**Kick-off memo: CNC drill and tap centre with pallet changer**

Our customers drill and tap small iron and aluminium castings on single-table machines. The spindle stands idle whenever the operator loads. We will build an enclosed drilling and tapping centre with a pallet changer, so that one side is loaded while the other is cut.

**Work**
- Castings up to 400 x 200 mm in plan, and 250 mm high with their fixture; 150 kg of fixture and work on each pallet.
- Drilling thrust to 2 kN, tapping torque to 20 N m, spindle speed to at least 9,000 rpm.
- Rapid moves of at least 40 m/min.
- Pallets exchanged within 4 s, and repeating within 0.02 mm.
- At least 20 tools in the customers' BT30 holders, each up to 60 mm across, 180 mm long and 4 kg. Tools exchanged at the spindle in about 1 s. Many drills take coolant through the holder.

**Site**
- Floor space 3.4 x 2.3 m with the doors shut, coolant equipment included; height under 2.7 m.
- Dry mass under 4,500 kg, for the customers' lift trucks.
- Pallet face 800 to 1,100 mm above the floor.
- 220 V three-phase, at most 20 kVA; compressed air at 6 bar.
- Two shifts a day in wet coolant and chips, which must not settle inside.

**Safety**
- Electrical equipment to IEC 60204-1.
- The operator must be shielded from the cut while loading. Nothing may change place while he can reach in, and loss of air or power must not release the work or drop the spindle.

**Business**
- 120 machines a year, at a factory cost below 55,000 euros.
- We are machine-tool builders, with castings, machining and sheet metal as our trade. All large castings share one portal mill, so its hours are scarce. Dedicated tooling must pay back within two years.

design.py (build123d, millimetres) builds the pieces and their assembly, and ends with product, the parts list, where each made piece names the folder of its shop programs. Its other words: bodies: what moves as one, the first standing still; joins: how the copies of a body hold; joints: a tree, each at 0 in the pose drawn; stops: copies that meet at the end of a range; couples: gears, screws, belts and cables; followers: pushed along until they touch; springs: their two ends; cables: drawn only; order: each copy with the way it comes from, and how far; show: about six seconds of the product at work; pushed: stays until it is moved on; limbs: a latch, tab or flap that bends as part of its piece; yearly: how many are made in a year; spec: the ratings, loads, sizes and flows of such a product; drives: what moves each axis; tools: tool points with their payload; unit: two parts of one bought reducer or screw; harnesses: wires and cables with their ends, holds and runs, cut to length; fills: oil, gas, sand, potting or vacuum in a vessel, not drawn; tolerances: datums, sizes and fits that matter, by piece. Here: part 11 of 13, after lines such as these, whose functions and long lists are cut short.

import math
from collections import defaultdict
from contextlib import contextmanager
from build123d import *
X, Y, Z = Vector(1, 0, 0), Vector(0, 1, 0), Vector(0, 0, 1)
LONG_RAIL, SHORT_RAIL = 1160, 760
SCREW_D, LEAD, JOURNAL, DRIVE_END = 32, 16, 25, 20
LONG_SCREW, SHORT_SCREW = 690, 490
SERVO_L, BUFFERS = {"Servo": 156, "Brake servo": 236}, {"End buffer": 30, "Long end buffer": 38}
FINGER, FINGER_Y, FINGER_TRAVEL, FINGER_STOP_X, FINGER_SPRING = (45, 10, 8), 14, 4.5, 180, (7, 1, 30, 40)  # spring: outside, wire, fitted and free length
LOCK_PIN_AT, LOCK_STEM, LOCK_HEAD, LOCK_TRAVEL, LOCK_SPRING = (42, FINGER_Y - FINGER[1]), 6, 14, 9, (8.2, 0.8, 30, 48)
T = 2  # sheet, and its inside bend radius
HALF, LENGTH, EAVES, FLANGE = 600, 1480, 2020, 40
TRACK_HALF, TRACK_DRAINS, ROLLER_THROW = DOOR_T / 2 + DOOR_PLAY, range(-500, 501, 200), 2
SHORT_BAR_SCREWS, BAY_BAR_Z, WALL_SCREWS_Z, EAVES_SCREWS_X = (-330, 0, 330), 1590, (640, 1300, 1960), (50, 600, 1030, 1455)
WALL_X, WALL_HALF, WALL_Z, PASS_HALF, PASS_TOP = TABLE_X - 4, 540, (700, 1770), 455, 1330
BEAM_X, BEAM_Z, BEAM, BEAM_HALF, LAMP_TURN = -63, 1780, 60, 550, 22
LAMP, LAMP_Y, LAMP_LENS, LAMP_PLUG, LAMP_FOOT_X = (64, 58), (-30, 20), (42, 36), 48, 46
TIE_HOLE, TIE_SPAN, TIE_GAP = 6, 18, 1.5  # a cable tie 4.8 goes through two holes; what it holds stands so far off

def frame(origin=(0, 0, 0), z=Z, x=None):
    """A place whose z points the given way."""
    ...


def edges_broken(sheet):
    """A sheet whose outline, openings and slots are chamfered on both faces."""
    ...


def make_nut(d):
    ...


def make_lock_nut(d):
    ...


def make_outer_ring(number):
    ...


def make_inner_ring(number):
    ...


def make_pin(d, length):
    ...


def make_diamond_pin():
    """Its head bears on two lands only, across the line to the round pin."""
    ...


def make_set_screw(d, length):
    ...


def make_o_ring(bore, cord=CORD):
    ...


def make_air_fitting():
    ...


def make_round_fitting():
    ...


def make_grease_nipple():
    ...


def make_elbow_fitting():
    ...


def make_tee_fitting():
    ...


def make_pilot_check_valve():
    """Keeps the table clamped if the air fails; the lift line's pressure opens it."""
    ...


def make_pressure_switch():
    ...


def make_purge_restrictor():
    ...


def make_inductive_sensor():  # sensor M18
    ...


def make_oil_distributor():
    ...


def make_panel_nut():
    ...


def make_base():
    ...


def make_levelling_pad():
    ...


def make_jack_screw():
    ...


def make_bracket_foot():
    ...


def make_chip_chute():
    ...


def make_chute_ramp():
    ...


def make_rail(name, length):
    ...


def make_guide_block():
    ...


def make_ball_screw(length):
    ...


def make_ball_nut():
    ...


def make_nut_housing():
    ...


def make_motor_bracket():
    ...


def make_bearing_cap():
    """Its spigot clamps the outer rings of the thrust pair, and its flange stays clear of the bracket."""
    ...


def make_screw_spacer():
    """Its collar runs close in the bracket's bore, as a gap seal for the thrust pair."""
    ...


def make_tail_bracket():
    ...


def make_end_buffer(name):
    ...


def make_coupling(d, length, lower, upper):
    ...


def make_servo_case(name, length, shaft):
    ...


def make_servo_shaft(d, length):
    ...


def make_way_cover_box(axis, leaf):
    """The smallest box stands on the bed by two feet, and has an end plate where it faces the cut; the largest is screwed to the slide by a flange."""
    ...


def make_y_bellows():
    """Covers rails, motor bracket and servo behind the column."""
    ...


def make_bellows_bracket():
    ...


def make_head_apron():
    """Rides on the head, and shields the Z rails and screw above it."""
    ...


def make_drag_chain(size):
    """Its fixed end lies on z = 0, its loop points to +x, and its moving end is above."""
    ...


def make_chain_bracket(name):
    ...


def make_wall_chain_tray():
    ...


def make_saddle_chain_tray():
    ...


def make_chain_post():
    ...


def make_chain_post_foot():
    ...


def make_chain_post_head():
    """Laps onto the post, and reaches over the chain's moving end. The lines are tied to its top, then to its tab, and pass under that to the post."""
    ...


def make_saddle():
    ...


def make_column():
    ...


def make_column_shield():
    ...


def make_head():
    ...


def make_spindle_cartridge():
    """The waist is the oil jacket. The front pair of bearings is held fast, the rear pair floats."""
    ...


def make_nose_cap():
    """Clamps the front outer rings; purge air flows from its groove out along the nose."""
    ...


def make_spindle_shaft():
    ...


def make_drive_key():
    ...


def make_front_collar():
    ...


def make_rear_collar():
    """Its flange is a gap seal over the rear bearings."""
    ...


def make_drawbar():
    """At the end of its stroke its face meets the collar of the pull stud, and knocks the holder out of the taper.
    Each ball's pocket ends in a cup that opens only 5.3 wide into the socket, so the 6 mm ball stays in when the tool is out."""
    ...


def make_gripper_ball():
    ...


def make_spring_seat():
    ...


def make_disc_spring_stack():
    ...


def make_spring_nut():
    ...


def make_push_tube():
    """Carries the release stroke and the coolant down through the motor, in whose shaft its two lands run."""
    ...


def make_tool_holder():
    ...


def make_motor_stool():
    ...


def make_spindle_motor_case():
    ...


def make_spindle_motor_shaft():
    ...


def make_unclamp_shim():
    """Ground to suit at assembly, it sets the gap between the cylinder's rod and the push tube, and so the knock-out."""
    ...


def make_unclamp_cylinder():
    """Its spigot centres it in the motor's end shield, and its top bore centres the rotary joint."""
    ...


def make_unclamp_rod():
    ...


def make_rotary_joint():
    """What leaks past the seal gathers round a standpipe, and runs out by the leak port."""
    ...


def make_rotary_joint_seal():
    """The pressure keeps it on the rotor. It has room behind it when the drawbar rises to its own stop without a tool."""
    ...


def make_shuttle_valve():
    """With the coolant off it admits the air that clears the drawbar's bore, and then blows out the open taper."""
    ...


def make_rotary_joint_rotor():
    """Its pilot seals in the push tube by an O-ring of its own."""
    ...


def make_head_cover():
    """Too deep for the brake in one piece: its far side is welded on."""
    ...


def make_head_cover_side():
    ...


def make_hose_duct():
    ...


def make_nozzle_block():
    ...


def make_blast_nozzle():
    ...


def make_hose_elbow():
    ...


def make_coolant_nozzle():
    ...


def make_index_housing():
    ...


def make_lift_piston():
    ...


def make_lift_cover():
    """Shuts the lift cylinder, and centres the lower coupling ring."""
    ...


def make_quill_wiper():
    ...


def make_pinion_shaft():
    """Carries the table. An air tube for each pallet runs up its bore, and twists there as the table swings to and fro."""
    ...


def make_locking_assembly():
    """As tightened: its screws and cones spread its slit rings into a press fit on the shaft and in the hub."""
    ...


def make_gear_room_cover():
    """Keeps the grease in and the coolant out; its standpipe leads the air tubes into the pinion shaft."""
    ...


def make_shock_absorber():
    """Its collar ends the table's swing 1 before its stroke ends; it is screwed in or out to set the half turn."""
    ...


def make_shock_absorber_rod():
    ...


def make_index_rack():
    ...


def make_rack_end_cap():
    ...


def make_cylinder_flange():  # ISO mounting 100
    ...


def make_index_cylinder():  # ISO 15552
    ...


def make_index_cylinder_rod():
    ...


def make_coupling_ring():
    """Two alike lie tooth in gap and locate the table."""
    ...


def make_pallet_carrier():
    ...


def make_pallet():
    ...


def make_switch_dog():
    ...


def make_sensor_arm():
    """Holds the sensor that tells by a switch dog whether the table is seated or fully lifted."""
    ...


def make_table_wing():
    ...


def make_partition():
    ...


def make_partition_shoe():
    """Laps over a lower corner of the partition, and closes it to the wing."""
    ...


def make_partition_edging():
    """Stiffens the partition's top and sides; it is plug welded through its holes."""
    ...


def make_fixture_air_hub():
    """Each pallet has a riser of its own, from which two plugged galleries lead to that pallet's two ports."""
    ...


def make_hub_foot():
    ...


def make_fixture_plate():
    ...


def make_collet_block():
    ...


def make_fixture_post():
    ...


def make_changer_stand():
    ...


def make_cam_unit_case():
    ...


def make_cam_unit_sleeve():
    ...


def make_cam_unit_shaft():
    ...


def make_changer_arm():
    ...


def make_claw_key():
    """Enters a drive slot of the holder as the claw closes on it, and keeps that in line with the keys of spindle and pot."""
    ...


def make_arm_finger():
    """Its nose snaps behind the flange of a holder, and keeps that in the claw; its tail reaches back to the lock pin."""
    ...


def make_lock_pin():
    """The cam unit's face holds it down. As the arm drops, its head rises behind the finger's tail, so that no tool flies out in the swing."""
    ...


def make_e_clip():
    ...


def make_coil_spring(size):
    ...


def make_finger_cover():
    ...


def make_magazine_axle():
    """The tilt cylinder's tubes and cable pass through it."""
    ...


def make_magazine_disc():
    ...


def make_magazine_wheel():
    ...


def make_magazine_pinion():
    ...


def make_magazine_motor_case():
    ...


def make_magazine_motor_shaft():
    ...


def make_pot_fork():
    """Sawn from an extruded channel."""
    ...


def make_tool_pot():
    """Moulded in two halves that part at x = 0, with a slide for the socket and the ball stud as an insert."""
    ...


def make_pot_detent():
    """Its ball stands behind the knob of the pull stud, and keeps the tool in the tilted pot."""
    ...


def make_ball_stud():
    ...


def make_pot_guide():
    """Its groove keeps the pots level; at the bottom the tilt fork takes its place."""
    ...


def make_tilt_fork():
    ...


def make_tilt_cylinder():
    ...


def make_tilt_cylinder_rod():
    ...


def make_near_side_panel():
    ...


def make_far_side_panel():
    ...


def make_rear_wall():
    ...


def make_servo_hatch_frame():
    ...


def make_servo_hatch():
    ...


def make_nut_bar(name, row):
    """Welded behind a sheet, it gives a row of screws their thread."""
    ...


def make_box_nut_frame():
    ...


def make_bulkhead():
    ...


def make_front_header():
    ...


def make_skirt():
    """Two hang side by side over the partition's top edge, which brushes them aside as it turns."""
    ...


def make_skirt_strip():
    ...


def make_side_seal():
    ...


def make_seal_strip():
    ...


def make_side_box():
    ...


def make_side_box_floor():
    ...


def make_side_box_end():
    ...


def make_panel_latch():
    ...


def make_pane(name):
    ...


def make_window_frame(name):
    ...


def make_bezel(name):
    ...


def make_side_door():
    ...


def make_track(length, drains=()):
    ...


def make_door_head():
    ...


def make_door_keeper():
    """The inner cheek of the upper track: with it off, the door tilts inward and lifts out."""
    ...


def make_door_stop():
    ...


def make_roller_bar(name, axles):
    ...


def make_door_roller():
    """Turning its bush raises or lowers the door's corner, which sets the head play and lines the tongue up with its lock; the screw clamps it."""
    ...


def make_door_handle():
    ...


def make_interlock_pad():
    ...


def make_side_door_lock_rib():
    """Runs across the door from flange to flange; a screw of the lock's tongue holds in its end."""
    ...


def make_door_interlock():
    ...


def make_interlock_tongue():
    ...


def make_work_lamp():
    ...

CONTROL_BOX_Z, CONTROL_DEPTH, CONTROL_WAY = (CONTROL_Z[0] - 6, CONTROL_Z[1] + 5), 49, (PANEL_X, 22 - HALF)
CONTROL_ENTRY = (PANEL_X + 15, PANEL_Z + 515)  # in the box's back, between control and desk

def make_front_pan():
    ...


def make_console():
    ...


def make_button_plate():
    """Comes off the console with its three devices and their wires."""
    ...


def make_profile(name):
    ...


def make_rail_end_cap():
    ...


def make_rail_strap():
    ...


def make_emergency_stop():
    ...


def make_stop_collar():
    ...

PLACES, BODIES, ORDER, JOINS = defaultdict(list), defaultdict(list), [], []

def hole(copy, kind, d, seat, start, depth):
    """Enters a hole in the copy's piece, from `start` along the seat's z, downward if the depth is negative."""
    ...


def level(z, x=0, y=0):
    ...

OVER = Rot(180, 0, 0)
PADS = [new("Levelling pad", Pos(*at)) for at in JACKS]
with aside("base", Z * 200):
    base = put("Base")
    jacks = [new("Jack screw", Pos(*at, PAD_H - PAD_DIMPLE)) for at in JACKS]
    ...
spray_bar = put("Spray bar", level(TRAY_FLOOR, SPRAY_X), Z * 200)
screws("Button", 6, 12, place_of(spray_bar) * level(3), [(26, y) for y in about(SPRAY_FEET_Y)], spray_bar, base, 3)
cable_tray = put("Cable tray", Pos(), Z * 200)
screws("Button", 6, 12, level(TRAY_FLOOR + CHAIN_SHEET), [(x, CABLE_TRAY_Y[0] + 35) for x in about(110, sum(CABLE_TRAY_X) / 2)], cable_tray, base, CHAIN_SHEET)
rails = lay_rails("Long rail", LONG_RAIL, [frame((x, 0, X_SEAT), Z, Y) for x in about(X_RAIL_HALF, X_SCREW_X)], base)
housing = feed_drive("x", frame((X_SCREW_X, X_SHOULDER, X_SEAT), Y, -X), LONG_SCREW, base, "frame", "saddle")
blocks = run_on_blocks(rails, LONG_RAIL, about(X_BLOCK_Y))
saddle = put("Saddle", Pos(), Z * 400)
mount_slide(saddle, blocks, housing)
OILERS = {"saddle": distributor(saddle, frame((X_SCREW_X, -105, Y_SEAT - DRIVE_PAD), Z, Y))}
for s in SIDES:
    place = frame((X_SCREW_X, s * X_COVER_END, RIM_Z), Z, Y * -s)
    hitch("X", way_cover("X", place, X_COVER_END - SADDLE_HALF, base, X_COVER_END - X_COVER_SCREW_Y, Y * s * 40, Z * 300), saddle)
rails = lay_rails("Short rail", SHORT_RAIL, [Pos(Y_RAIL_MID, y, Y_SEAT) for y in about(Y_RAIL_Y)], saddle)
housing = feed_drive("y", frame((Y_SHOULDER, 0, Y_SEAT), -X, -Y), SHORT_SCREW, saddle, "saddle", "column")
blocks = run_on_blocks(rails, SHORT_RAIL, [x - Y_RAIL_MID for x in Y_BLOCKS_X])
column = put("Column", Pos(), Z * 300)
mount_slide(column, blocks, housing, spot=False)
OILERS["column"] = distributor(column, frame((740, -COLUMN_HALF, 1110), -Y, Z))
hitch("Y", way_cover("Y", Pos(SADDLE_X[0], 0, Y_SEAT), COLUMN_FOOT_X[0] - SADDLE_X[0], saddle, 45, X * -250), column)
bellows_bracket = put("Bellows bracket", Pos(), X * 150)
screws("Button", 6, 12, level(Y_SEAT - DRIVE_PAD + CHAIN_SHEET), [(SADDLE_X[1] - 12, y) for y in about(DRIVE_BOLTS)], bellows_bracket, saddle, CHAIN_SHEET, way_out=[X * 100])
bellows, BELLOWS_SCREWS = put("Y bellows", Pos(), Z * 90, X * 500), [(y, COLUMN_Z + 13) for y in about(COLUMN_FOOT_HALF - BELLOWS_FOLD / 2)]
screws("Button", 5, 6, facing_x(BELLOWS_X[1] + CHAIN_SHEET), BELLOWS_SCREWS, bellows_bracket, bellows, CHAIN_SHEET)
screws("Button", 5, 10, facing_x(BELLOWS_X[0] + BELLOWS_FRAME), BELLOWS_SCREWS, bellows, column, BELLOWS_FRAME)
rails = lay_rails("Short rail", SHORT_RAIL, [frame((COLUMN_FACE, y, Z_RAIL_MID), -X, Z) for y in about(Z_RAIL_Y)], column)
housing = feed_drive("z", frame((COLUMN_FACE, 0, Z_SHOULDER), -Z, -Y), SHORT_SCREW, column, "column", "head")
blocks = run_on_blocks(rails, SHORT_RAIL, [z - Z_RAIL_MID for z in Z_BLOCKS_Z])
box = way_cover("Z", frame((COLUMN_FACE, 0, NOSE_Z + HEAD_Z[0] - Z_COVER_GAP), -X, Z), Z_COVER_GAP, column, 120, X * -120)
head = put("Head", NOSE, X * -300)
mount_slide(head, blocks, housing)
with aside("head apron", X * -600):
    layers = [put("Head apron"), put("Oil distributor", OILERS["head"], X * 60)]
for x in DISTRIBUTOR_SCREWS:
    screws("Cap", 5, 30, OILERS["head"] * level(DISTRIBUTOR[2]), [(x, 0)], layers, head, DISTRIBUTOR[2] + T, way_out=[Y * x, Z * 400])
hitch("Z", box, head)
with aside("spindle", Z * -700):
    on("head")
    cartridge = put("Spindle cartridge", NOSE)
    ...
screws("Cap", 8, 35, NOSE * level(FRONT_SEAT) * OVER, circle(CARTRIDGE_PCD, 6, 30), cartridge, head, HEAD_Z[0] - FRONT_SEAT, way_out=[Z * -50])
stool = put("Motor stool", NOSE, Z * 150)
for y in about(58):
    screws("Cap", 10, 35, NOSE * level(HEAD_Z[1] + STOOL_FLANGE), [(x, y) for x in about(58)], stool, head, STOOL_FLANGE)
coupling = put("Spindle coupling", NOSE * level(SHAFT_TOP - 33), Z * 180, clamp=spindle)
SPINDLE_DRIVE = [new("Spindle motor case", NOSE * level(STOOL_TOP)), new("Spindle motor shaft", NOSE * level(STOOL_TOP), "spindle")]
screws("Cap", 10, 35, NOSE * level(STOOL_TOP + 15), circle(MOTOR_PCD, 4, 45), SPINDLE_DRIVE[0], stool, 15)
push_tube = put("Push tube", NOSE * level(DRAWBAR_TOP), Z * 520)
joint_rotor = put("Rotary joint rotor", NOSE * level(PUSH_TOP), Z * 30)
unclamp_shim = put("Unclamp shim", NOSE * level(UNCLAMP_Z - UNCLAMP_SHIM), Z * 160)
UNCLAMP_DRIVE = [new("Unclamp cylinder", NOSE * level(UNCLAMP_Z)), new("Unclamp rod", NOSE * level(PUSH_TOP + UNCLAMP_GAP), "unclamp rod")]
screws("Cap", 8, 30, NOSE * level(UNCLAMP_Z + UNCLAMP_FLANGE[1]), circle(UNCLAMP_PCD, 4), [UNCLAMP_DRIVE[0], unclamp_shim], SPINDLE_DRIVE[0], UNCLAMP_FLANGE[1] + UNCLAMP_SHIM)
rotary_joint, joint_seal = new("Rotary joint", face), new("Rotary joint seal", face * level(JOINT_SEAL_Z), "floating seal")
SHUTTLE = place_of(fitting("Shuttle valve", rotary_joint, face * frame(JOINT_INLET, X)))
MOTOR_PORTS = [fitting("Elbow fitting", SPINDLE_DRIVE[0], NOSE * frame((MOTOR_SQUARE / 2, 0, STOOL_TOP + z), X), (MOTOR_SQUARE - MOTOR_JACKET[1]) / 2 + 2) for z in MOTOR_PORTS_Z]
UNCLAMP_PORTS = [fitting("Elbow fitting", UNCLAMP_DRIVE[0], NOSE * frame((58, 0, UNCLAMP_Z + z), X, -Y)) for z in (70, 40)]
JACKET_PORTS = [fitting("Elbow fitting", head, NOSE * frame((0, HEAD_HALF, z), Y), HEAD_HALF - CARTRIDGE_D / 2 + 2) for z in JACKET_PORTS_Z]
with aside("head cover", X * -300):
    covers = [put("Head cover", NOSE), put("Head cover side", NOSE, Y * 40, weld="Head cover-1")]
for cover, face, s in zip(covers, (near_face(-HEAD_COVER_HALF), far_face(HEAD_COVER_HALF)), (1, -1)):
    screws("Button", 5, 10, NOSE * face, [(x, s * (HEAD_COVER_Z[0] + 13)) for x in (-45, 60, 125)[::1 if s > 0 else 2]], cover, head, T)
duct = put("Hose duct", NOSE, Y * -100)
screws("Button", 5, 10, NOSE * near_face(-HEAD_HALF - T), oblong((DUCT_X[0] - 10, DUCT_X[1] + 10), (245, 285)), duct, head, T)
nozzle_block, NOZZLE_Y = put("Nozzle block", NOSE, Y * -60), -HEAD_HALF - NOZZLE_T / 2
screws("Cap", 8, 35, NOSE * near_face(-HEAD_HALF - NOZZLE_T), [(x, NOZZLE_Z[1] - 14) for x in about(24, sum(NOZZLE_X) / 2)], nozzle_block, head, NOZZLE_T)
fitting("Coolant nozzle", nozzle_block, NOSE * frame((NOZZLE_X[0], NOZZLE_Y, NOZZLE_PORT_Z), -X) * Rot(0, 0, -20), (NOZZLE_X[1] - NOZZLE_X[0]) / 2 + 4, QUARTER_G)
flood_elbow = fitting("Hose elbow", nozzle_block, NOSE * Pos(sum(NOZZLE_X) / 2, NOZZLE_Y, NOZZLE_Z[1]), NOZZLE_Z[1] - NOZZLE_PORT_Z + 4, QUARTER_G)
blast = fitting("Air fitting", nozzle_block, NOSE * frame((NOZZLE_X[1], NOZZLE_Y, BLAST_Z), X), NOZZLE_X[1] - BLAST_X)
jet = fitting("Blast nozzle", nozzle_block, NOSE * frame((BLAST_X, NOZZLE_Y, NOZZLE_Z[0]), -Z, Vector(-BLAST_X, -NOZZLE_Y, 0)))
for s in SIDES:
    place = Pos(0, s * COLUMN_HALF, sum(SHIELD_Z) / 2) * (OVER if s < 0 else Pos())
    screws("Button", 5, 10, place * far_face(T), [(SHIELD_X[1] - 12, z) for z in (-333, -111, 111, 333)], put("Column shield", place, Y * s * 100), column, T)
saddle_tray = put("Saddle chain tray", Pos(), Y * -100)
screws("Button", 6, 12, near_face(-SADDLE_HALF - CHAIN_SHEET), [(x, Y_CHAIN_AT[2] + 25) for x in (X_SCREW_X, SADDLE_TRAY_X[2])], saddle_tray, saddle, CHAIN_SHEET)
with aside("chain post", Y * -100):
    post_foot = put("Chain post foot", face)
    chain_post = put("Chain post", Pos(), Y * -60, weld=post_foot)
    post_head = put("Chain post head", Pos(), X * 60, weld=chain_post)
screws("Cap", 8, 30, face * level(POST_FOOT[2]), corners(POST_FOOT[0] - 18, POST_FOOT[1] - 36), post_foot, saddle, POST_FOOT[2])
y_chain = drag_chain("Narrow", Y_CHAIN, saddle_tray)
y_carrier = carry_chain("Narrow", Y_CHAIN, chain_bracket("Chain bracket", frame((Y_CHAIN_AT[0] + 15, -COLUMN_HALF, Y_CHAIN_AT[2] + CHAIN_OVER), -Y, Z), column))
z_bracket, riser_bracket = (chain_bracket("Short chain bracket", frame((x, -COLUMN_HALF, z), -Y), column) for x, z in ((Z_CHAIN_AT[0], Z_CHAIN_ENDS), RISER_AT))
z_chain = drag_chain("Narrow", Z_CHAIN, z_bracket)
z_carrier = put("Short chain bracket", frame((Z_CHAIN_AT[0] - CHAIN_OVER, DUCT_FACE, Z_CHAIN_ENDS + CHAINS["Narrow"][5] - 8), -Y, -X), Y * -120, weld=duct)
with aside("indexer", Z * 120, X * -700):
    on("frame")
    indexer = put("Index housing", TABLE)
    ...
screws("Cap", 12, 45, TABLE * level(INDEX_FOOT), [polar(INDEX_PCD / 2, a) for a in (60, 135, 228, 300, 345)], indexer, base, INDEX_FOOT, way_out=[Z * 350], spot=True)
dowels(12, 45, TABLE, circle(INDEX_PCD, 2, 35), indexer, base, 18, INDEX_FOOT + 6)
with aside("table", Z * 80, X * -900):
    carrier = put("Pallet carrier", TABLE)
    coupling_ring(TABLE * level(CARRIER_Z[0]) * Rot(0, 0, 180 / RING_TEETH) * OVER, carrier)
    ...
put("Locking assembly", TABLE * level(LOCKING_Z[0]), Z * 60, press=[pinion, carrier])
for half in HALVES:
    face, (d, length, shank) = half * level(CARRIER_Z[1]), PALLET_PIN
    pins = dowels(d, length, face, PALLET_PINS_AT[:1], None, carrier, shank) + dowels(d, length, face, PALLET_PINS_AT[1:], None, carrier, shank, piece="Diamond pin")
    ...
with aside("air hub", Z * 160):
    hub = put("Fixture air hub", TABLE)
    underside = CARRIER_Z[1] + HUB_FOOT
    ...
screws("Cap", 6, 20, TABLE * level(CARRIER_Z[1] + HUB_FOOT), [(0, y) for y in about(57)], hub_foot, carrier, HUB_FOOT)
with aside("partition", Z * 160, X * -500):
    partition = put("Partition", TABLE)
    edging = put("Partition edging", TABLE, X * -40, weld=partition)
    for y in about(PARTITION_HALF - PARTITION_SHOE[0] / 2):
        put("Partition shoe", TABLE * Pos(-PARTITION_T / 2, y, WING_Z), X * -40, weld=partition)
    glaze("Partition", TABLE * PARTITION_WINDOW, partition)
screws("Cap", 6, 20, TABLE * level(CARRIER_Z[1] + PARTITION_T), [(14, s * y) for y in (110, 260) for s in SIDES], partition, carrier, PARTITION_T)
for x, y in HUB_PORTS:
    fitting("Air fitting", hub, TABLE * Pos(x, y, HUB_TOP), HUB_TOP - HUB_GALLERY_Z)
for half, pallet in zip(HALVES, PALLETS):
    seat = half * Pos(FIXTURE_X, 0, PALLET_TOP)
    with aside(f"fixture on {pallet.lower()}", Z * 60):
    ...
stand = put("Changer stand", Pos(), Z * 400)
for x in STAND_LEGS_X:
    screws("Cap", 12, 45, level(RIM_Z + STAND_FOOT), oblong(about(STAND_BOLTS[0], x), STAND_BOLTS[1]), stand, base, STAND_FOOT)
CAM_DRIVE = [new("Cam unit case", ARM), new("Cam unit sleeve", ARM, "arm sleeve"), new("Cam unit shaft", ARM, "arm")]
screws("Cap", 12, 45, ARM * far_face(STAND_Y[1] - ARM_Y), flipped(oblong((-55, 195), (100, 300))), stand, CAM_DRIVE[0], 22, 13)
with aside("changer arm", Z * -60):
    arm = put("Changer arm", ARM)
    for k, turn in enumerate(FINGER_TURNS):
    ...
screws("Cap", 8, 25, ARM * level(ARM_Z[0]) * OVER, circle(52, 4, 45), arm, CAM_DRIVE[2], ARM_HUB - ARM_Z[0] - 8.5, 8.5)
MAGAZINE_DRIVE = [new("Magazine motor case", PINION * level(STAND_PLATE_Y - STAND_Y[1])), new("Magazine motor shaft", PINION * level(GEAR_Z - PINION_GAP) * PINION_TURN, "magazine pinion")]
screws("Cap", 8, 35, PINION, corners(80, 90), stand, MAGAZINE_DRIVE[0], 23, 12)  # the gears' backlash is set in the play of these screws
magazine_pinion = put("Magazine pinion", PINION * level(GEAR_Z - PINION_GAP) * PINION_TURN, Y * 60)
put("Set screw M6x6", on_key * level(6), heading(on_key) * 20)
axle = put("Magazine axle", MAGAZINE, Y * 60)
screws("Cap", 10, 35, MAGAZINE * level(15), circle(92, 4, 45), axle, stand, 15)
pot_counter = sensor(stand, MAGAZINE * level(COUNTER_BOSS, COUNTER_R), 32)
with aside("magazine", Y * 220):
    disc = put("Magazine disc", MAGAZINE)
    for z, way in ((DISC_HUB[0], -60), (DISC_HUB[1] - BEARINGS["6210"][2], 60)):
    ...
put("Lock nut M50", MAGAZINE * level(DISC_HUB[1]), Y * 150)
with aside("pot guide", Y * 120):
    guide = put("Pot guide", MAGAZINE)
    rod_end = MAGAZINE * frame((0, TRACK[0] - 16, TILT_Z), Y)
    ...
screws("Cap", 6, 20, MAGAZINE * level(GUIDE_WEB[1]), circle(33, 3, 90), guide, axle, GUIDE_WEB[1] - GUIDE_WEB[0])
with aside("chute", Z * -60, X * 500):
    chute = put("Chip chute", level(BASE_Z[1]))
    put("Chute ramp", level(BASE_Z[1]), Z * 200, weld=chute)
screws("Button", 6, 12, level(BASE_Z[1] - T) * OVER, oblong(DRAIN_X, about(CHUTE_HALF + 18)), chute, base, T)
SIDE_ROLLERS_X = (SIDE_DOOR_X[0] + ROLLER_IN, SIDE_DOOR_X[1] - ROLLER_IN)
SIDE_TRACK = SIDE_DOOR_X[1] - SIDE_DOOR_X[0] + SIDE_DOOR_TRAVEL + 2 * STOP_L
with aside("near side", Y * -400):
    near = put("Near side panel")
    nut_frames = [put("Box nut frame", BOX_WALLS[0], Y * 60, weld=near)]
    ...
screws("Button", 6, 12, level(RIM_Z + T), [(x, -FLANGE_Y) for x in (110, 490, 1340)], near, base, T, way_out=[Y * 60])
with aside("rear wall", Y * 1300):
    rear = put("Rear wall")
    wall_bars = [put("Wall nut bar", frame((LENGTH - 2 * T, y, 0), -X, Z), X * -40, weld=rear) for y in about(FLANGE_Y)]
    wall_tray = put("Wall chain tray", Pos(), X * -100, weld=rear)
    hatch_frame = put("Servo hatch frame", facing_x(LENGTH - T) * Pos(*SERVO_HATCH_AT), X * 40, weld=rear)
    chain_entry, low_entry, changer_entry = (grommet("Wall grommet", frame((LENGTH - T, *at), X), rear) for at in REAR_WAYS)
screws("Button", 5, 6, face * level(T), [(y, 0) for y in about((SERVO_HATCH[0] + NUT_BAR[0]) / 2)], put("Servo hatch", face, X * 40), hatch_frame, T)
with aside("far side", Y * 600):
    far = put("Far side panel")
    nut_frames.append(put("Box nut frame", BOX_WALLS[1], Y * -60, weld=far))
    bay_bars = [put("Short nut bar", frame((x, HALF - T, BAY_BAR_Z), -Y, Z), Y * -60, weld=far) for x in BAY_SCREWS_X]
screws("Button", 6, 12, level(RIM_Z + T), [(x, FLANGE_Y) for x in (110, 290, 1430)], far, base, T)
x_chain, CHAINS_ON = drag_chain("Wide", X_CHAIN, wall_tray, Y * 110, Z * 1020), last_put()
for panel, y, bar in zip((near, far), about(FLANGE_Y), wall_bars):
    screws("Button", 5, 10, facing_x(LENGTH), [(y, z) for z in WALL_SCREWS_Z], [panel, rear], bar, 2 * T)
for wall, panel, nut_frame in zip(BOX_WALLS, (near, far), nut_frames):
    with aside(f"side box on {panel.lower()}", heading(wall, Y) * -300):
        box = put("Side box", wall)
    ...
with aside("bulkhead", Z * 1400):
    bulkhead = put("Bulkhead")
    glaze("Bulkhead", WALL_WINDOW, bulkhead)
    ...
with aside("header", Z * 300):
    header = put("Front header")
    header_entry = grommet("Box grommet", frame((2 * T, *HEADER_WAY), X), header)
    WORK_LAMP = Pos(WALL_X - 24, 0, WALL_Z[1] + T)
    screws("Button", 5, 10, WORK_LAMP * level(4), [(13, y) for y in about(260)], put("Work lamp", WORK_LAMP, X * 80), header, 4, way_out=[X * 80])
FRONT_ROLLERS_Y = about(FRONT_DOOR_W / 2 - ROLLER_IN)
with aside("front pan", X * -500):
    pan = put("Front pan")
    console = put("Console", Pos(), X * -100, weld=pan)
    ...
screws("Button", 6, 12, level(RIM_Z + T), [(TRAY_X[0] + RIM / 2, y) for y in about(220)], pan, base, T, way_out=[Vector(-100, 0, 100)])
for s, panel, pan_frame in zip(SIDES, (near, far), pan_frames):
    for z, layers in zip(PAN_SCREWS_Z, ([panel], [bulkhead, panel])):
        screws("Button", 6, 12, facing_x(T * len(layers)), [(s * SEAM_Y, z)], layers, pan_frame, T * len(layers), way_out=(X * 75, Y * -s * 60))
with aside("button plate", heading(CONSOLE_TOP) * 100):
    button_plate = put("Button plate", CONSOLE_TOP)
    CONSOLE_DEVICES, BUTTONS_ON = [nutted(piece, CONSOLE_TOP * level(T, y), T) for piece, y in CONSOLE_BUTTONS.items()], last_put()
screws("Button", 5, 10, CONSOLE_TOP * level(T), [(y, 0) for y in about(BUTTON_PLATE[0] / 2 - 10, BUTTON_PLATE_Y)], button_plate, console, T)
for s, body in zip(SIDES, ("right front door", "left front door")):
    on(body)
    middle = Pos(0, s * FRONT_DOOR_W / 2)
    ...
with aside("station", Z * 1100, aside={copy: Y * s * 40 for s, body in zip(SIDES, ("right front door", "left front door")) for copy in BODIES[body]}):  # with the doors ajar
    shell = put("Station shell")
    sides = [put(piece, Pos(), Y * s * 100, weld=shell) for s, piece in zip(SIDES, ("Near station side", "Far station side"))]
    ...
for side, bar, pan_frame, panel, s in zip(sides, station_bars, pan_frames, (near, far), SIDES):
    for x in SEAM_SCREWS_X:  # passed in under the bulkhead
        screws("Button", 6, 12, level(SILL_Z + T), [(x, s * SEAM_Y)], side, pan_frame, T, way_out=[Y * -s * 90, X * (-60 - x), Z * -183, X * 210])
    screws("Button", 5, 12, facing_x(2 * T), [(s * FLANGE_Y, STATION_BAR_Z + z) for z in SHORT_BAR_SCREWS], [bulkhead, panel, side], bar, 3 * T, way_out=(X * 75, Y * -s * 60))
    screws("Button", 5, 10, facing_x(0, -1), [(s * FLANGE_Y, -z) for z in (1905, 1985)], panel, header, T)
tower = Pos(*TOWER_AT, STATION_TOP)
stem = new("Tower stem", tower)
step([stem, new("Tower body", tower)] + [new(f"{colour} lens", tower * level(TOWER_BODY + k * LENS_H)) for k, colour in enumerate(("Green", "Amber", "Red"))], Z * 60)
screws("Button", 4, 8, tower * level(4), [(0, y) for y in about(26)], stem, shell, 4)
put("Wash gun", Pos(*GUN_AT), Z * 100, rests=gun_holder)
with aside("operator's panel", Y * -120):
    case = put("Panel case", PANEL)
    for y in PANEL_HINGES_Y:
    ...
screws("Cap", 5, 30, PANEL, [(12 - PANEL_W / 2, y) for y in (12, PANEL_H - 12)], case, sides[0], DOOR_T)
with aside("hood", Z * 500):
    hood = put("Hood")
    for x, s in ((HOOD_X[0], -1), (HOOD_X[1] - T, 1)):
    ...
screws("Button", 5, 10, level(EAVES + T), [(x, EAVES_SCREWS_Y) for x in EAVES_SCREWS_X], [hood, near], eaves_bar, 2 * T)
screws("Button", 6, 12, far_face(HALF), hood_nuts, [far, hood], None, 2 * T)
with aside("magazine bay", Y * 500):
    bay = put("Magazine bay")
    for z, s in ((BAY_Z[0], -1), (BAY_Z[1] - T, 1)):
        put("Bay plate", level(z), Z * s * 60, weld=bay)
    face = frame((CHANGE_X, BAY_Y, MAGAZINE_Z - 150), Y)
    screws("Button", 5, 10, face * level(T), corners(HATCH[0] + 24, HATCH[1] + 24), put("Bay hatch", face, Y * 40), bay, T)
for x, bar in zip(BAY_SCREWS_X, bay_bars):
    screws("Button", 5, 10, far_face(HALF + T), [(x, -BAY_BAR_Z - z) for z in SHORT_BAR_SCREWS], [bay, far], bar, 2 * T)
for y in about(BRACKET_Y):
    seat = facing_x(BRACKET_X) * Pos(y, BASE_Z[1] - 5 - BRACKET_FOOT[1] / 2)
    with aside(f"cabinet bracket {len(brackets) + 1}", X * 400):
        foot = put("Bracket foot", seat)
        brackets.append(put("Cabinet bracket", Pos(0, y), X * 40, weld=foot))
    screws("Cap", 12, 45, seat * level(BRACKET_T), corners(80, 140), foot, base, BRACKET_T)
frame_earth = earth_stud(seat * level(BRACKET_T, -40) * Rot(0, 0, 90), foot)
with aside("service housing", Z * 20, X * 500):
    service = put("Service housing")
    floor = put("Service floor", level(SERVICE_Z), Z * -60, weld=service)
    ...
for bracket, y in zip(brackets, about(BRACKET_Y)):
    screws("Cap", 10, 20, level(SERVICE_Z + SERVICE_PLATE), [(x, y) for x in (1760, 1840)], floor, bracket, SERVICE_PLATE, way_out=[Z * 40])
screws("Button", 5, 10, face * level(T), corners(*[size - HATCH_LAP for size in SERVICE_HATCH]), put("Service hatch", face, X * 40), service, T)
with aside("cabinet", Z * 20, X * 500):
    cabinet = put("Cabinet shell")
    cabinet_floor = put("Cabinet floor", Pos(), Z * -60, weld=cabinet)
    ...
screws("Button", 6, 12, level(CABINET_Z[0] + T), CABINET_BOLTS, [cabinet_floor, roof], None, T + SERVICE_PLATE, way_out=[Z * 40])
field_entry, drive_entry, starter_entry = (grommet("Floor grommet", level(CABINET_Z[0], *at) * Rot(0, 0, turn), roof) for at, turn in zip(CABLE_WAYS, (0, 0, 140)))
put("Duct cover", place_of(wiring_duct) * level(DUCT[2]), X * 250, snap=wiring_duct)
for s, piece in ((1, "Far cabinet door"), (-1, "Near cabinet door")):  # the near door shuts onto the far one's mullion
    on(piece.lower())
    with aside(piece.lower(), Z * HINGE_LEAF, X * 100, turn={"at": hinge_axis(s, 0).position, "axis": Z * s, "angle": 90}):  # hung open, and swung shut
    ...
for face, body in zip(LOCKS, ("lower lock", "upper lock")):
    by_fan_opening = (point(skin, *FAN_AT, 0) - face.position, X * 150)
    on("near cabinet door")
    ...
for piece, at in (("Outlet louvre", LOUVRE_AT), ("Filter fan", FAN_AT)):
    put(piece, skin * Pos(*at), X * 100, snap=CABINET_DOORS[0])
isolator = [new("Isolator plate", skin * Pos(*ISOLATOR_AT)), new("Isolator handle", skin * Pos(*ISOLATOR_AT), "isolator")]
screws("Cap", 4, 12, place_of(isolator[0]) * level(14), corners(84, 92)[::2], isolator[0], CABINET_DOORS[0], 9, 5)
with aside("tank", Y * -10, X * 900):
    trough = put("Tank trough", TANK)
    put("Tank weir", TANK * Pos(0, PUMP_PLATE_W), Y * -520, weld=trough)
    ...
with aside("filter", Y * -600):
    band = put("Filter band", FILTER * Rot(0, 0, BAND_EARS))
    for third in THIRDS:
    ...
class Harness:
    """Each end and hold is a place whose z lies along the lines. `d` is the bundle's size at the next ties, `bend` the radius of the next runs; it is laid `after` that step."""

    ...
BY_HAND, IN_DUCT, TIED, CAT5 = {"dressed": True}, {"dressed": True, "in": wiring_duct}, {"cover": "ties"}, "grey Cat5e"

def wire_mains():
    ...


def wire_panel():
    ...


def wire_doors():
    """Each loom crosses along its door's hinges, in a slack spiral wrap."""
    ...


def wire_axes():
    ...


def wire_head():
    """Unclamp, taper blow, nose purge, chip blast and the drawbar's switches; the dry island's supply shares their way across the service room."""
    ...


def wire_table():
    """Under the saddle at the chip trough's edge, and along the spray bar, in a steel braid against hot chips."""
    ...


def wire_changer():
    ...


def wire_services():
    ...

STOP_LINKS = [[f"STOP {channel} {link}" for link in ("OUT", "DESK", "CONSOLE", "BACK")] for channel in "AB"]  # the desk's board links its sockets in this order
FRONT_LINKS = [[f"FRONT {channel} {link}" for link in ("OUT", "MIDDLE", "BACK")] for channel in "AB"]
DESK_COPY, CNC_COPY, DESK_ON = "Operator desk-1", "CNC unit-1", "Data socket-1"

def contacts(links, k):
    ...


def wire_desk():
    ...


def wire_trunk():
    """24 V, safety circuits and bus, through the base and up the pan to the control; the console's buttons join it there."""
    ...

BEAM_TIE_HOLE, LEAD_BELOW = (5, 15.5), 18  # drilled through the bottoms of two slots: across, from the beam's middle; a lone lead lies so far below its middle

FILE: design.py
def wire_station():
    def down_box(h, start, *turns, **more):
        """Down the back of the control box; gives the upper and the lower tie."""
        top, low = (h.tie(control_box, (CONTROL_ENTRY[0], CONTROL_DEPTH - HALF, z), Y, -Z) for z in (1690, 1570))
        return top, h.run(h.run(start, *turns, top, **more), low, **TIED)

    def into_desk(h, name, nets):
        """Its loop lets the panel be held off while it is plugged."""
        plug = h.plug(f"desk {name}", DESK_COPY, name.replace(" ", "_"), [net for net in nets if net])
        return (CONTROL_ENTRY[0] + math.copysign(34, CONTROL_ENTRY[0] - h.at(plug).X), -598, CONTROL_ENTRY[1] - 6), plug

    to_entry = [(CONTROL_ENTRY[0], -503, z) for z in (1495, CONTROL_ENTRY[1])]
    h, nets = Harness("Tower", stem, 5.5, 21), ["TOWER RED", "TOWER AMBER", "TOWER GREEN", "0V"]
    lamps, (loop, plug) = h.end("tower", stem, "lead", tower * OVER, nets), into_desk(h, "tower", nets)
    h.run(down_box(h, lamps, (-150, -530, 1800))[1], *to_entry, (CONTROL_ENTRY[0], -592, CONTROL_ENTRY[1]), Vector(loop) - Vector(4, 0, 22), plug)
    h.ends[plug]["fitted_in_place"] = True
    h.cable("4x0.5 grey cable", 5.5, plug, lamps, 0.17)

    h = Harness("Station", stem, 18, 37)
    way, entry = h.entry(header_entry), h.entry(station_entry)
    top, low = down_box(h, way, (-130, -490, 1845), bend=26, cover="sleeve")
    h.run(low, *to_entry, entry, **TIED)

    def lead(name, kind, d, amps, nets, end):
        loop, plug = into_desk(h, name, nets)
        h.run(entry, loop, plug, bend=3.6 * d)
        h.cable(kind, d, plug, end, amps)
        return end

    def lock(name, copy, links):
        nets = [*links, f"{name.upper()} RELEASE", "0V"]
        h.fit(copy, h.plug(name, copy, "lead", nets))
        return lead(name, "8x0.25 yellow PUR cable", 6, 0.35, nets, name)

    def lamp(name, amps, end):
        nets = [name.upper(), None, "0V"]
        return lead(name, "3x0.34 black PUR cable", 5, amps, nets, end(nets))

    def by_beam(y, side, d, below=0):
        return Vector(BEAM_X + side * (BEAM / 2 + TIE_GAP + d / 2), y, BEAM_Z - below)

    def on_beam(y, side, d, below=0, along=-Y):
        """Behind (1) or before (-1) the beam."""
        hole(beam, "drill", BEAM_TIE_HOLE[0], level(BEAM_Z, BEAM_X + side * BEAM_TIE_HOLE[1], y), BEAM / 2, -BEAM)
        return h.hold("tie", frame(by_beam(y, side, d, below), along), tie=beam)

    h.d, h.bend = 6, 22
    by_lock = h.tie(bulkhead, (24, -WALL_HALF - T / 2, 1720), -Y, Z)
    h.run(lock("side lock", interlock, contacts(STOP_LINKS, 2)), (52, -572, 1540), (8, -580, 1540), (10, -574, 1600), by_lock, (27, -545, 1810), (48, -490, 1850), way, bend=21)
    h.fit(bulkhead, by_lock)
    h.run(lamp("work lamp", 0.85, lambda nets: h.plug("work lamp", "Work lamp-1", "lead", nets)), (38, -400, 1795), (42, -478, 1850), way)

    first, second, middle, last = (on_beam(y, 1, d) for y, d in ((110, 11), (-70, 11), (-250, 11.1), (-440, 13.3)))
    h.run(first, second, middle, last, (-25, -505, 1730), (-110, -515, 1735), top, bend=26, **TIED)
    right, left = (lock(f"{side} lock", copy, contacts(FRONT_LINKS, k)) for k, (side, copy) in enumerate(zip(("right", "left"), FRONT_LOCKS)))
    h.run(right, (-30, -330, 1830), last)
    h.run(left, (-24, 205, 1822), first)
    left, right = (lamp(f"{side} lamp", 0.42, lambda nets: h.end(f"{side} lamp", f"Camera lamp-{k + 1}", "M12 4", LAMP_PLUGS[k] * level(LAMP_PLUG), nets,
                                                                  drawn=f"Lamp plug-{k + 1}", keyed=f"sleeve '{side} lamp'"))
                   for k, side in enumerate(("left", "right")))
    h.run(left, (-150, 240, 1705), (-100, 245, 1585), (-90, 160, 1590), (-88, 190, 1690), (-28, 232, 1738), by_beam(250, 1, 5, LEAD_BELOW), on_beam(296, 1, 5, LEAD_BELOW, Y),
          (-26, 322, 1735), (-26, 303, 1655), (-26, 352, 1655), by_beam(352, 1, 5), first, bend=19)
    h.run(right, (-150, -262, 1715), (-118, -248, 1650), (-108, -205, 1632), (-98, -165, 1682), (-36, -168, 1725), (-24, -176, 1778), middle, bend=20)
    ends = h.plug("control", CNC_COPY, "camera", fitted_in_place=True), h.end("camera", camera, "lead", ON_BEAM[0] * frame((13, 62, 34), X))
    h.run(ends[1], (-120, -66, 1845), (-100, -70, 1758), by_beam(-200, -1, 6.5, LEAD_BELOW), on_beam(-400, -1, 6.5, LEAD_BELOW), (-100, -470, 1762), (-140, -535, 1762), top, bend=31)
    h.run(entry, (-125, -594, 1408), (-58, -572, 1402), ends[0], bend=30)
    h.cable("green Cat5e", 6.5, *ends)  # its spare pairs feed the camera


for wire_up in (wire_mains, wire_panel, wire_doors, wire_axes, wire_head, wire_table, wire_changer, wire_services, wire_desk, wire_trunk, wire_station):
    wire_up()


# Sheets whose cut edges lie open to the hand: their blanks are brushed on both faces before they are bent or welded
BRUSHED = {
    "Near side panel", "Far side panel", "Hood", "Hood end", "Side box", "Side box end", "Magazine bay", "Bay plate", "Bay hatch", "Chip chute", "Chute ramp",
    "Station shell", "Near station side", "Far station side", "Front pan", "Near pan side", "Far pan side", "Console", "Console end", "Button plate", "Gun holder",
    "Side door", "Front door", "Door jamb", "Door head", "Front door track", "Handle bracket",
    "Cabinet shell", "Cabinet roof", "Near cabinet door", "Far cabinet door", "Seal frame", "Service housing", "Service hatch", "Service divider", "Service floor",
    "Tank trough", "Tank end", "Far tank end", "Tank lid", "Pump plate", "Filler cover", "Chip basket", "Hose post foot", "Hose shelf", "Filter lid", "Filter band", "Filter leg",
}

def copies(piece, part):
    finished = edges_broken(part) if piece in BRUSHED else part
    return [place * finished for place in PLACES[piece]]


if __name__ == "__main__":
    assembly = Compound(children=[
        *copies("Levelling pad", make_levelling_pad()),  # Levelling pad
        *copies("Base", make_base()),  # Base
        *copies("Jack screw", make_jack_screw()),  # Jack screw
        *copies("Nut M24", make_nut(24)),  # Nut M24
        *copies("Long rail", make_rail("Long rail", LONG_RAIL)),  # Long rail
        *copies("Motor bracket", make_motor_bracket()),  # Motor bracket
        *copies("Bearing 7205 outer ring", make_outer_ring("7205")),  # Bearing 7205 outer ring
        *copies("Bearing 7205 inner ring", make_inner_ring("7205")),  # Bearing 7205 inner ring
        *copies("Bearing cap", make_bearing_cap()),  # Bearing cap
        *copies("End buffer", make_end_buffer("End buffer")),  # End buffer
        *copies("Long end buffer", make_end_buffer("Long end buffer")),  # Long end buffer
        *copies("Long ball screw", make_ball_screw(LONG_SCREW)),  # Long ball screw
        *copies("Ball nut", make_ball_nut()),  # Ball nut
        *copies("Nut housing", make_nut_housing()),  # Nut housing
        *copies("Screw spacer", make_screw_spacer()),  # Screw spacer
        *copies("Lock nut M25", make_lock_nut(25)),  # Lock nut M25
        *copies("Tail bracket", make_tail_bracket()),  # Tail bracket
        *copies("Bearing 6205 outer ring", make_outer_ring("6205")),  # Bearing 6205 outer ring
        *copies("Bearing 6205 inner ring", make_inner_ring("6205")),  # Bearing 6205 inner ring
        *copies("Feed coupling", make_coupling(66, 83, 22, DRIVE_END)),  # Feed coupling
        *copies("Servo case", make_servo_case("Servo case", SERVO_L["Servo"], 22)),  # Servo case
        *copies("Servo shaft", make_servo_shaft(22, 55)),  # Servo shaft
        *copies("Guide block", make_guide_block()),  # Guide block
        *copies("Saddle", make_saddle()),  # Saddle
        *copies("X way cover box b", make_way_cover_box("X", 1)),  # X way cover box b
        *copies("X way cover box a", make_way_cover_box("X", 0)),  # X way cover box a
        *copies("X way cover box c", make_way_cover_box("X", 2)),  # X way cover box c
        *copies("Short rail", make_rail("Short rail", SHORT_RAIL)),  # Short rail
        *copies("Short ball screw", make_ball_screw(SHORT_SCREW)),  # Short ball screw
        *copies("Column", make_column()),  # Column
        *copies("Bellows bracket", make_bellows_bracket()),  # Bellows bracket
        *copies("Y bellows", make_y_bellows()),  # Y bellows
        *copies("Y way cover box b", make_way_cover_box("Y", 1)),  # Y way cover box b
        *copies("Y way cover box c", make_way_cover_box("Y", 2)),  # Y way cover box c
        *copies("Y way cover box a", make_way_cover_box("Y", 0)),  # Y way cover box a
        *copies("Y way cover box d", make_way_cover_box("Y", 3)),  # Y way cover box d
        *copies("Z coupling", make_coupling(66, 83, 24, DRIVE_END)),  # Z coupling
        *copies("Brake servo case", make_servo_case("Brake servo case", SERVO_L["Brake servo"], 24)),  # Brake servo case
        *copies("Brake servo shaft", make_servo_shaft(24, 65)),  # Brake servo shaft
        *copies("Z way cover box b", make_way_cover_box("Z", 1)),  # Z way cover box b
        *copies("Z way cover box a", make_way_cover_box("Z", 0)),  # Z way cover box a
        *copies("Z way cover box c", make_way_cover_box("Z", 2)),  # Z way cover box c
        *copies("Head", make_head()),  # Head
        *copies("Head apron", make_head_apron()),  # Head apron
        *copies("Spindle cartridge", make_spindle_cartridge()),  # Spindle cartridge
        *copies("Spindle shaft", make_spindle_shaft()),  # Spindle shaft
        *copies("Bearing 7010 outer ring", make_outer_ring("7010")),  # Bearing 7010 outer ring
        *copies("Bearing 7010 inner ring", make_inner_ring("7010")),  # Bearing 7010 inner ring
        *copies("Front collar", make_front_collar()),  # Front collar
        *copies("Lock nut M50", make_lock_nut(50)),  # Lock nut M50
        *copies("Bearing 7008 outer ring", make_outer_ring("7008")),  # Bearing 7008 outer ring
        *copies("Bearing 7008 inner ring", make_inner_ring("7008")),  # Bearing 7008 inner ring
        *copies("Rear collar", make_rear_collar()),  # Rear collar
        *copies("Lock nut M40", make_lock_nut(40)),  # Lock nut M40
        *copies("Nose cap", make_nose_cap()),  # Nose cap
        *copies("Drive key", make_drive_key()),  # Drive key
        *copies("Tool holder", make_tool_holder()),  # Tool holder
        *copies("Drawbar", make_drawbar()),  # Drawbar
        *copies("Gripper ball", make_gripper_ball()),  # Gripper ball
        *copies("Spring seat", make_spring_seat()),  # Spring seat
        *copies("Disc spring stack", make_disc_spring_stack()),  # Disc spring stack
        *copies("Spring nut", make_spring_nut()),  # Spring nut
        *copies("O-ring 4.5x1.5", make_o_ring(4.5, 1.5)),  # O-ring 4.5x1.5
        *copies("Motor stool", make_motor_stool()),  # Motor stool
        *copies("Spindle coupling", make_coupling(81, 95, 35, 28)),  # Spindle coupling
        *copies("Spindle motor case", make_spindle_motor_case()),  # Spindle motor case
        *copies("Spindle motor shaft", make_spindle_motor_shaft()),  # Spindle motor shaft
        *copies("Push tube", make_push_tube()),  # Push tube
        *copies("Unclamp cylinder", make_unclamp_cylinder()),  # Unclamp cylinder
        *copies("Unclamp rod", make_unclamp_rod()),  # Unclamp rod
        *copies("Rotary joint", make_rotary_joint()),  # Rotary joint
        *copies("Rotary joint seal", make_rotary_joint_seal()),  # Rotary joint seal
        *copies("Shuttle valve", make_shuttle_valve()),  # Shuttle valve
        *copies("Unclamp shim", make_unclamp_shim()),  # Unclamp shim
        *copies("Rotary joint rotor", make_rotary_joint_rotor()),  # Rotary joint rotor
        *copies("Head cover", make_head_cover()),  # Head cover
        *copies("Head cover side", make_head_cover_side()),  # Head cover side
        *copies("Hose duct", make_hose_duct()),  # Hose duct
        *copies("Nozzle block", make_nozzle_block()),  # Nozzle block
        *copies("Coolant nozzle", make_coolant_nozzle()),  # Coolant nozzle
        *copies("Hose elbow", make_hose_elbow()),  # Hose elbow
        *copies("Column shield", make_column_shield()),  # Column shield
        *copies("Saddle chain tray", make_saddle_chain_tray()),  # Saddle chain tray
        *copies("Narrow drag chain", make_drag_chain("Narrow")),  # Narrow drag chain
        *copies("Chain bracket", make_chain_bracket("Chain bracket")),  # Chain bracket
        *copies("Short chain bracket", make_chain_bracket("Short chain bracket")),  # Short chain bracket
        *copies("Index housing", make_index_housing()),  # Index housing
        *copies("Pin 12x45", make_pin(12, 45)),  # Pin 12x45
        *copies("Diamond pin", make_diamond_pin()),  # Diamond pin
        *copies("Index cylinder", make_index_cylinder()),  # Index cylinder
        *copies("Index cylinder rod", make_index_cylinder_rod()),  # Index cylinder rod
        *copies("Cylinder flange", make_cylinder_flange()),  # Cylinder flange
        *copies("Index rack", make_index_rack()),  # Index rack
        *copies("Rack end cap", make_rack_end_cap()),  # Rack end cap
        *copies("Grease nipple", make_grease_nipple()),  # Grease nipple
        *copies("Lift piston", make_lift_piston()),  # Lift piston
        *copies("O-ring 132x5", make_o_ring(132)),  # O-ring 132x5
        *copies("O-ring 212x5", make_o_ring(212)),  # O-ring 212x5
        *copies("Bearing 7212 outer ring", make_outer_ring("7212")),  # Bearing 7212 outer ring
        *copies("Bearing 7212 inner ring", make_inner_ring("7212")),  # Bearing 7212 inner ring
        *copies("Pinion shaft", make_pinion_shaft()),  # Pinion shaft
        *copies("Gear room cover", make_gear_room_cover()),  # Gear room cover
        *copies("Lock nut M60", make_lock_nut(60)),  # Lock nut M60
        *copies("Lift cover", make_lift_cover()),  # Lift cover
        *copies("Air fitting", make_air_fitting()),  # Air fitting
        *copies("Coupling ring", make_coupling_ring()),  # Coupling ring
        *copies("Pallet carrier", make_pallet_carrier()),  # Pallet carrier
        *copies("Locking assembly", make_locking_assembly()),  # Locking assembly
        *copies("Pallet", make_pallet()),  # Pallet
        *copies("Switch dog", make_switch_dog()),  # Switch dog

        *copies("Table wing", make_table_wing()),  # Table wing
        *copies("Fixture air hub", make_fixture_air_hub()),  # Fixture air hub
        *copies("Round fitting", make_round_fitting()),  # Round fitting
        *copies("Partition", make_partition()),  # Partition
        *copies("Partition edging", make_partition_edging()),  # Partition edging
        *copies("Partition shoe", make_partition_shoe()),  # Partition shoe
        *copies("Partition window frame", make_window_frame("Partition")),  # Partition window frame
        *copies("Partition pane", make_pane("Partition")),  # Partition pane
        *copies("Partition bezel", make_bezel("Partition")),  # Partition bezel
        *copies("Fixture plate", make_fixture_plate()),  # Fixture plate
        *copies("Fixture post", make_fixture_post()),  # Fixture post
        *copies("Collet block", make_collet_block()),  # Collet block
        *copies("Changer stand", make_changer_stand()),  # Changer stand
        *copies("Cam unit case", make_cam_unit_case()),  # Cam unit case
        *copies("Cam unit sleeve", make_cam_unit_sleeve()),  # Cam unit sleeve
        *copies("Cam unit shaft", make_cam_unit_shaft()),  # Cam unit shaft
        *copies("Changer arm", make_changer_arm()),  # Changer arm
        *copies("Magazine motor case", make_magazine_motor_case()),  # Magazine motor case
        *copies("Magazine motor shaft", make_magazine_motor_shaft()),  # Magazine motor shaft
        *copies("Magazine pinion", make_magazine_pinion()),  # Magazine pinion
        *copies("Magazine axle", make_magazine_axle()),  # Magazine axle
        *copies("Magazine disc", make_magazine_disc()),  # Magazine disc
        *copies("Bearing 6210 outer ring", make_outer_ring("6210")),  # Bearing 6210 outer ring
        *copies("Bearing 6210 inner ring", make_inner_ring("6210")),  # Bearing 6210 inner ring
        *copies("Magazine wheel", make_magazine_wheel()),  # Magazine wheel
        *copies("Pot fork", make_pot_fork()),  # Pot fork
        *copies("Tool pot", make_tool_pot()),  # Tool pot
        *copies("Ball stud", make_ball_stud()),  # Ball stud
        *copies("Pin 8x40", make_pin(8, 40)),  # Pin 8x40
        *copies("Pot guide", make_pot_guide()),  # Pot guide
        *copies("Tilt cylinder", make_tilt_cylinder()),  # Tilt cylinder
        *copies("Tilt cylinder rod", make_tilt_cylinder_rod()),  # Tilt cylinder rod
        *copies("Tilt fork", make_tilt_fork()),  # Tilt fork
        *copies("Bracket foot", make_bracket_foot()),  # Bracket foot
        *copies("Lock pin", make_lock_pin()),  # Lock pin
        *copies("Lock spring", make_coil_spring(LOCK_SPRING)),  # Lock spring
        *copies("E-clip", make_e_clip()),  # E-clip
        *copies("Set screw M6x6", make_set_screw(6, 6)),  # Set screw M6x6
        *copies("O-ring 10.5x1.5", make_o_ring(10.5, 1.5)),  # O-ring 10.5x1.5
        *copies("O-ring 105x3", make_o_ring(105, 3)),  # O-ring 105x3
        *copies("Elbow fitting", make_elbow_fitting()),  # Elbow fitting
        *copies("Speed control", make_elbow_fitting()),  # Speed control
        *copies("Purge restrictor", make_purge_restrictor()),  # Purge restrictor
        *copies("Inductive sensor", make_inductive_sensor()),  # Inductive sensor
        *copies("Tee fitting", make_tee_fitting()),  # Tee fitting
        *copies("Pilot check valve", make_pilot_check_valve()),  # Pilot check valve
        *copies("Pressure switch", make_pressure_switch()),  # Pressure switch
        *copies("Oil distributor", make_oil_distributor()),  # Oil distributor
        *copies("Blast nozzle", make_blast_nozzle()),  # Blast nozzle
        *copies("Quill wiper", make_quill_wiper()),  # Quill wiper
        *copies("Sensor arm", make_sensor_arm()),  # Sensor arm
        *copies("Shock absorber", make_shock_absorber()),  # Shock absorber
        *copies("Shock absorber rod", make_shock_absorber_rod()),  # Shock absorber rod
        *copies("Hub foot", make_hub_foot()),  # Hub foot
        *copies("Arm finger", make_arm_finger()),  # Arm finger
        *copies("Finger spring", make_coil_spring(FINGER_SPRING)),  # Finger spring
        *copies("Finger cover", make_finger_cover()),  # Finger cover
        *copies("Claw key", make_claw_key()),  # Claw key
        *copies("Pot detent", make_pot_detent()),  # Pot detent
        *copies("Chip chute", make_chip_chute()),  # Chip chute
        *copies("Chute ramp", make_chute_ramp()),  # Chute ramp
        *copies("Near side panel", make_near_side_panel()),  # Near side panel
        *copies("Side door track", make_track(SIDE_TRACK, TRACK_DRAINS)),  # Side door track
        *copies("Door head", make_door_head()),  # Door head
        *copies("Door keeper", make_door_keeper()),  # Door keeper
        *copies("Side door lock rib", make_side_door_lock_rib()),  # Side door lock rib
        *copies("Door stop", make_door_stop()),  # Door stop
        *copies("Side door", make_side_door()),  # Side door
        *copies("Side door window frame", make_window_frame("Side door")),  # Side door window frame
        *copies("Side door pane", make_pane("Side door")),  # Side door pane
        *copies("Side door bezel", make_bezel("Side door")),  # Side door bezel
        *copies("Side roller bar", make_roller_bar("Side roller bar", SIDE_ROLLERS_X)),  # Side roller bar
        *copies("Front roller bar", make_roller_bar("Front roller bar", FRONT_ROLLERS_Y)),  # Front roller bar
        *copies("Door roller", make_door_roller()),  # Door roller
        *copies("Interlock tongue", make_interlock_tongue()),  # Interlock tongue
        *copies("Door handle", make_door_handle()),  # Door handle
        *copies("Interlock pad", make_interlock_pad()),  # Interlock pad
        *copies("Door interlock", make_door_interlock()),  # Door interlock
        *copies("Panel latch", make_panel_latch()),  # Panel latch
        *copies("Rear wall", make_rear_wall()),  # Rear wall
        *copies("Wall nut bar", make_nut_bar("Wall nut bar", WALL_SCREWS_Z)),  # Wall nut bar
        *copies("Eaves nut bar", make_nut_bar("Eaves nut bar", EAVES_SCREWS_X)),  # Eaves nut bar
        *copies("Short nut bar", make_nut_bar("Short nut bar", SHORT_BAR_SCREWS)),  # Short nut bar
        *copies("Box nut frame", make_box_nut_frame()),  # Box nut frame
        *copies("Servo hatch frame", make_servo_hatch_frame()),  # Servo hatch frame
        *copies("Servo hatch", make_servo_hatch()),  # Servo hatch
        *copies("Far side panel", make_far_side_panel()),  # Far side panel
        *copies("Wall chain tray", make_wall_chain_tray()),  # Wall chain tray
        *copies("Wide drag chain", make_drag_chain("Wide")),  # Wide drag chain
        *copies("Chain post", make_chain_post()),  # Chain post
        *copies("Chain post foot", make_chain_post_foot()),  # Chain post foot
        *copies("Chain post head", make_chain_post_head()),  # Chain post head
        *copies("Side box", make_side_box()),  # Side box
        *copies("Side box end", make_side_box_end()),  # Side box end
        *copies("Side box floor", make_side_box_floor()),  # Side box floor
        *copies("Bulkhead", make_bulkhead()),  # Bulkhead
        *copies("Bulkhead window frame", make_window_frame("Bulkhead")),  # Bulkhead window frame
        *copies("Bulkhead pane", make_pane("Bulkhead")),  # Bulkhead pane
        *copies("Bulkhead bezel", make_bezel("Bulkhead")),  # Bulkhead bezel
        *copies("Skirt", make_skirt()),  # Skirt
        *copies("Skirt strip", make_skirt_strip()),  # Skirt strip
        *copies("Side seal", make_side_seal()),  # Side seal
        *copies("Seal strip", make_seal_strip()),  # Seal strip
        *copies("Sensor rail", make_profile("Sensor rail")),  # Sensor rail
        *copies("Rail end cap", make_rail_end_cap()),  # Rail end cap
        *copies("Rail strap", make_rail_strap()),  # Rail strap
        *copies("Front header", make_front_header()),  # Front header
        *copies("Work lamp", make_work_lamp()),  # Work lamp
        *copies("Front pan", make_front_pan()),  # Front pan
        *copies("Console", make_console()),  # Console
        *copies("Button plate", make_button_plate()),  # Button plate
        *copies("Emergency stop", make_emergency_stop()),  # Emergency stop
        *copies("Stop collar", make_stop_collar()),  # Stop collar
        *copies("Panel nut", make_panel_nut()),  # Panel nut
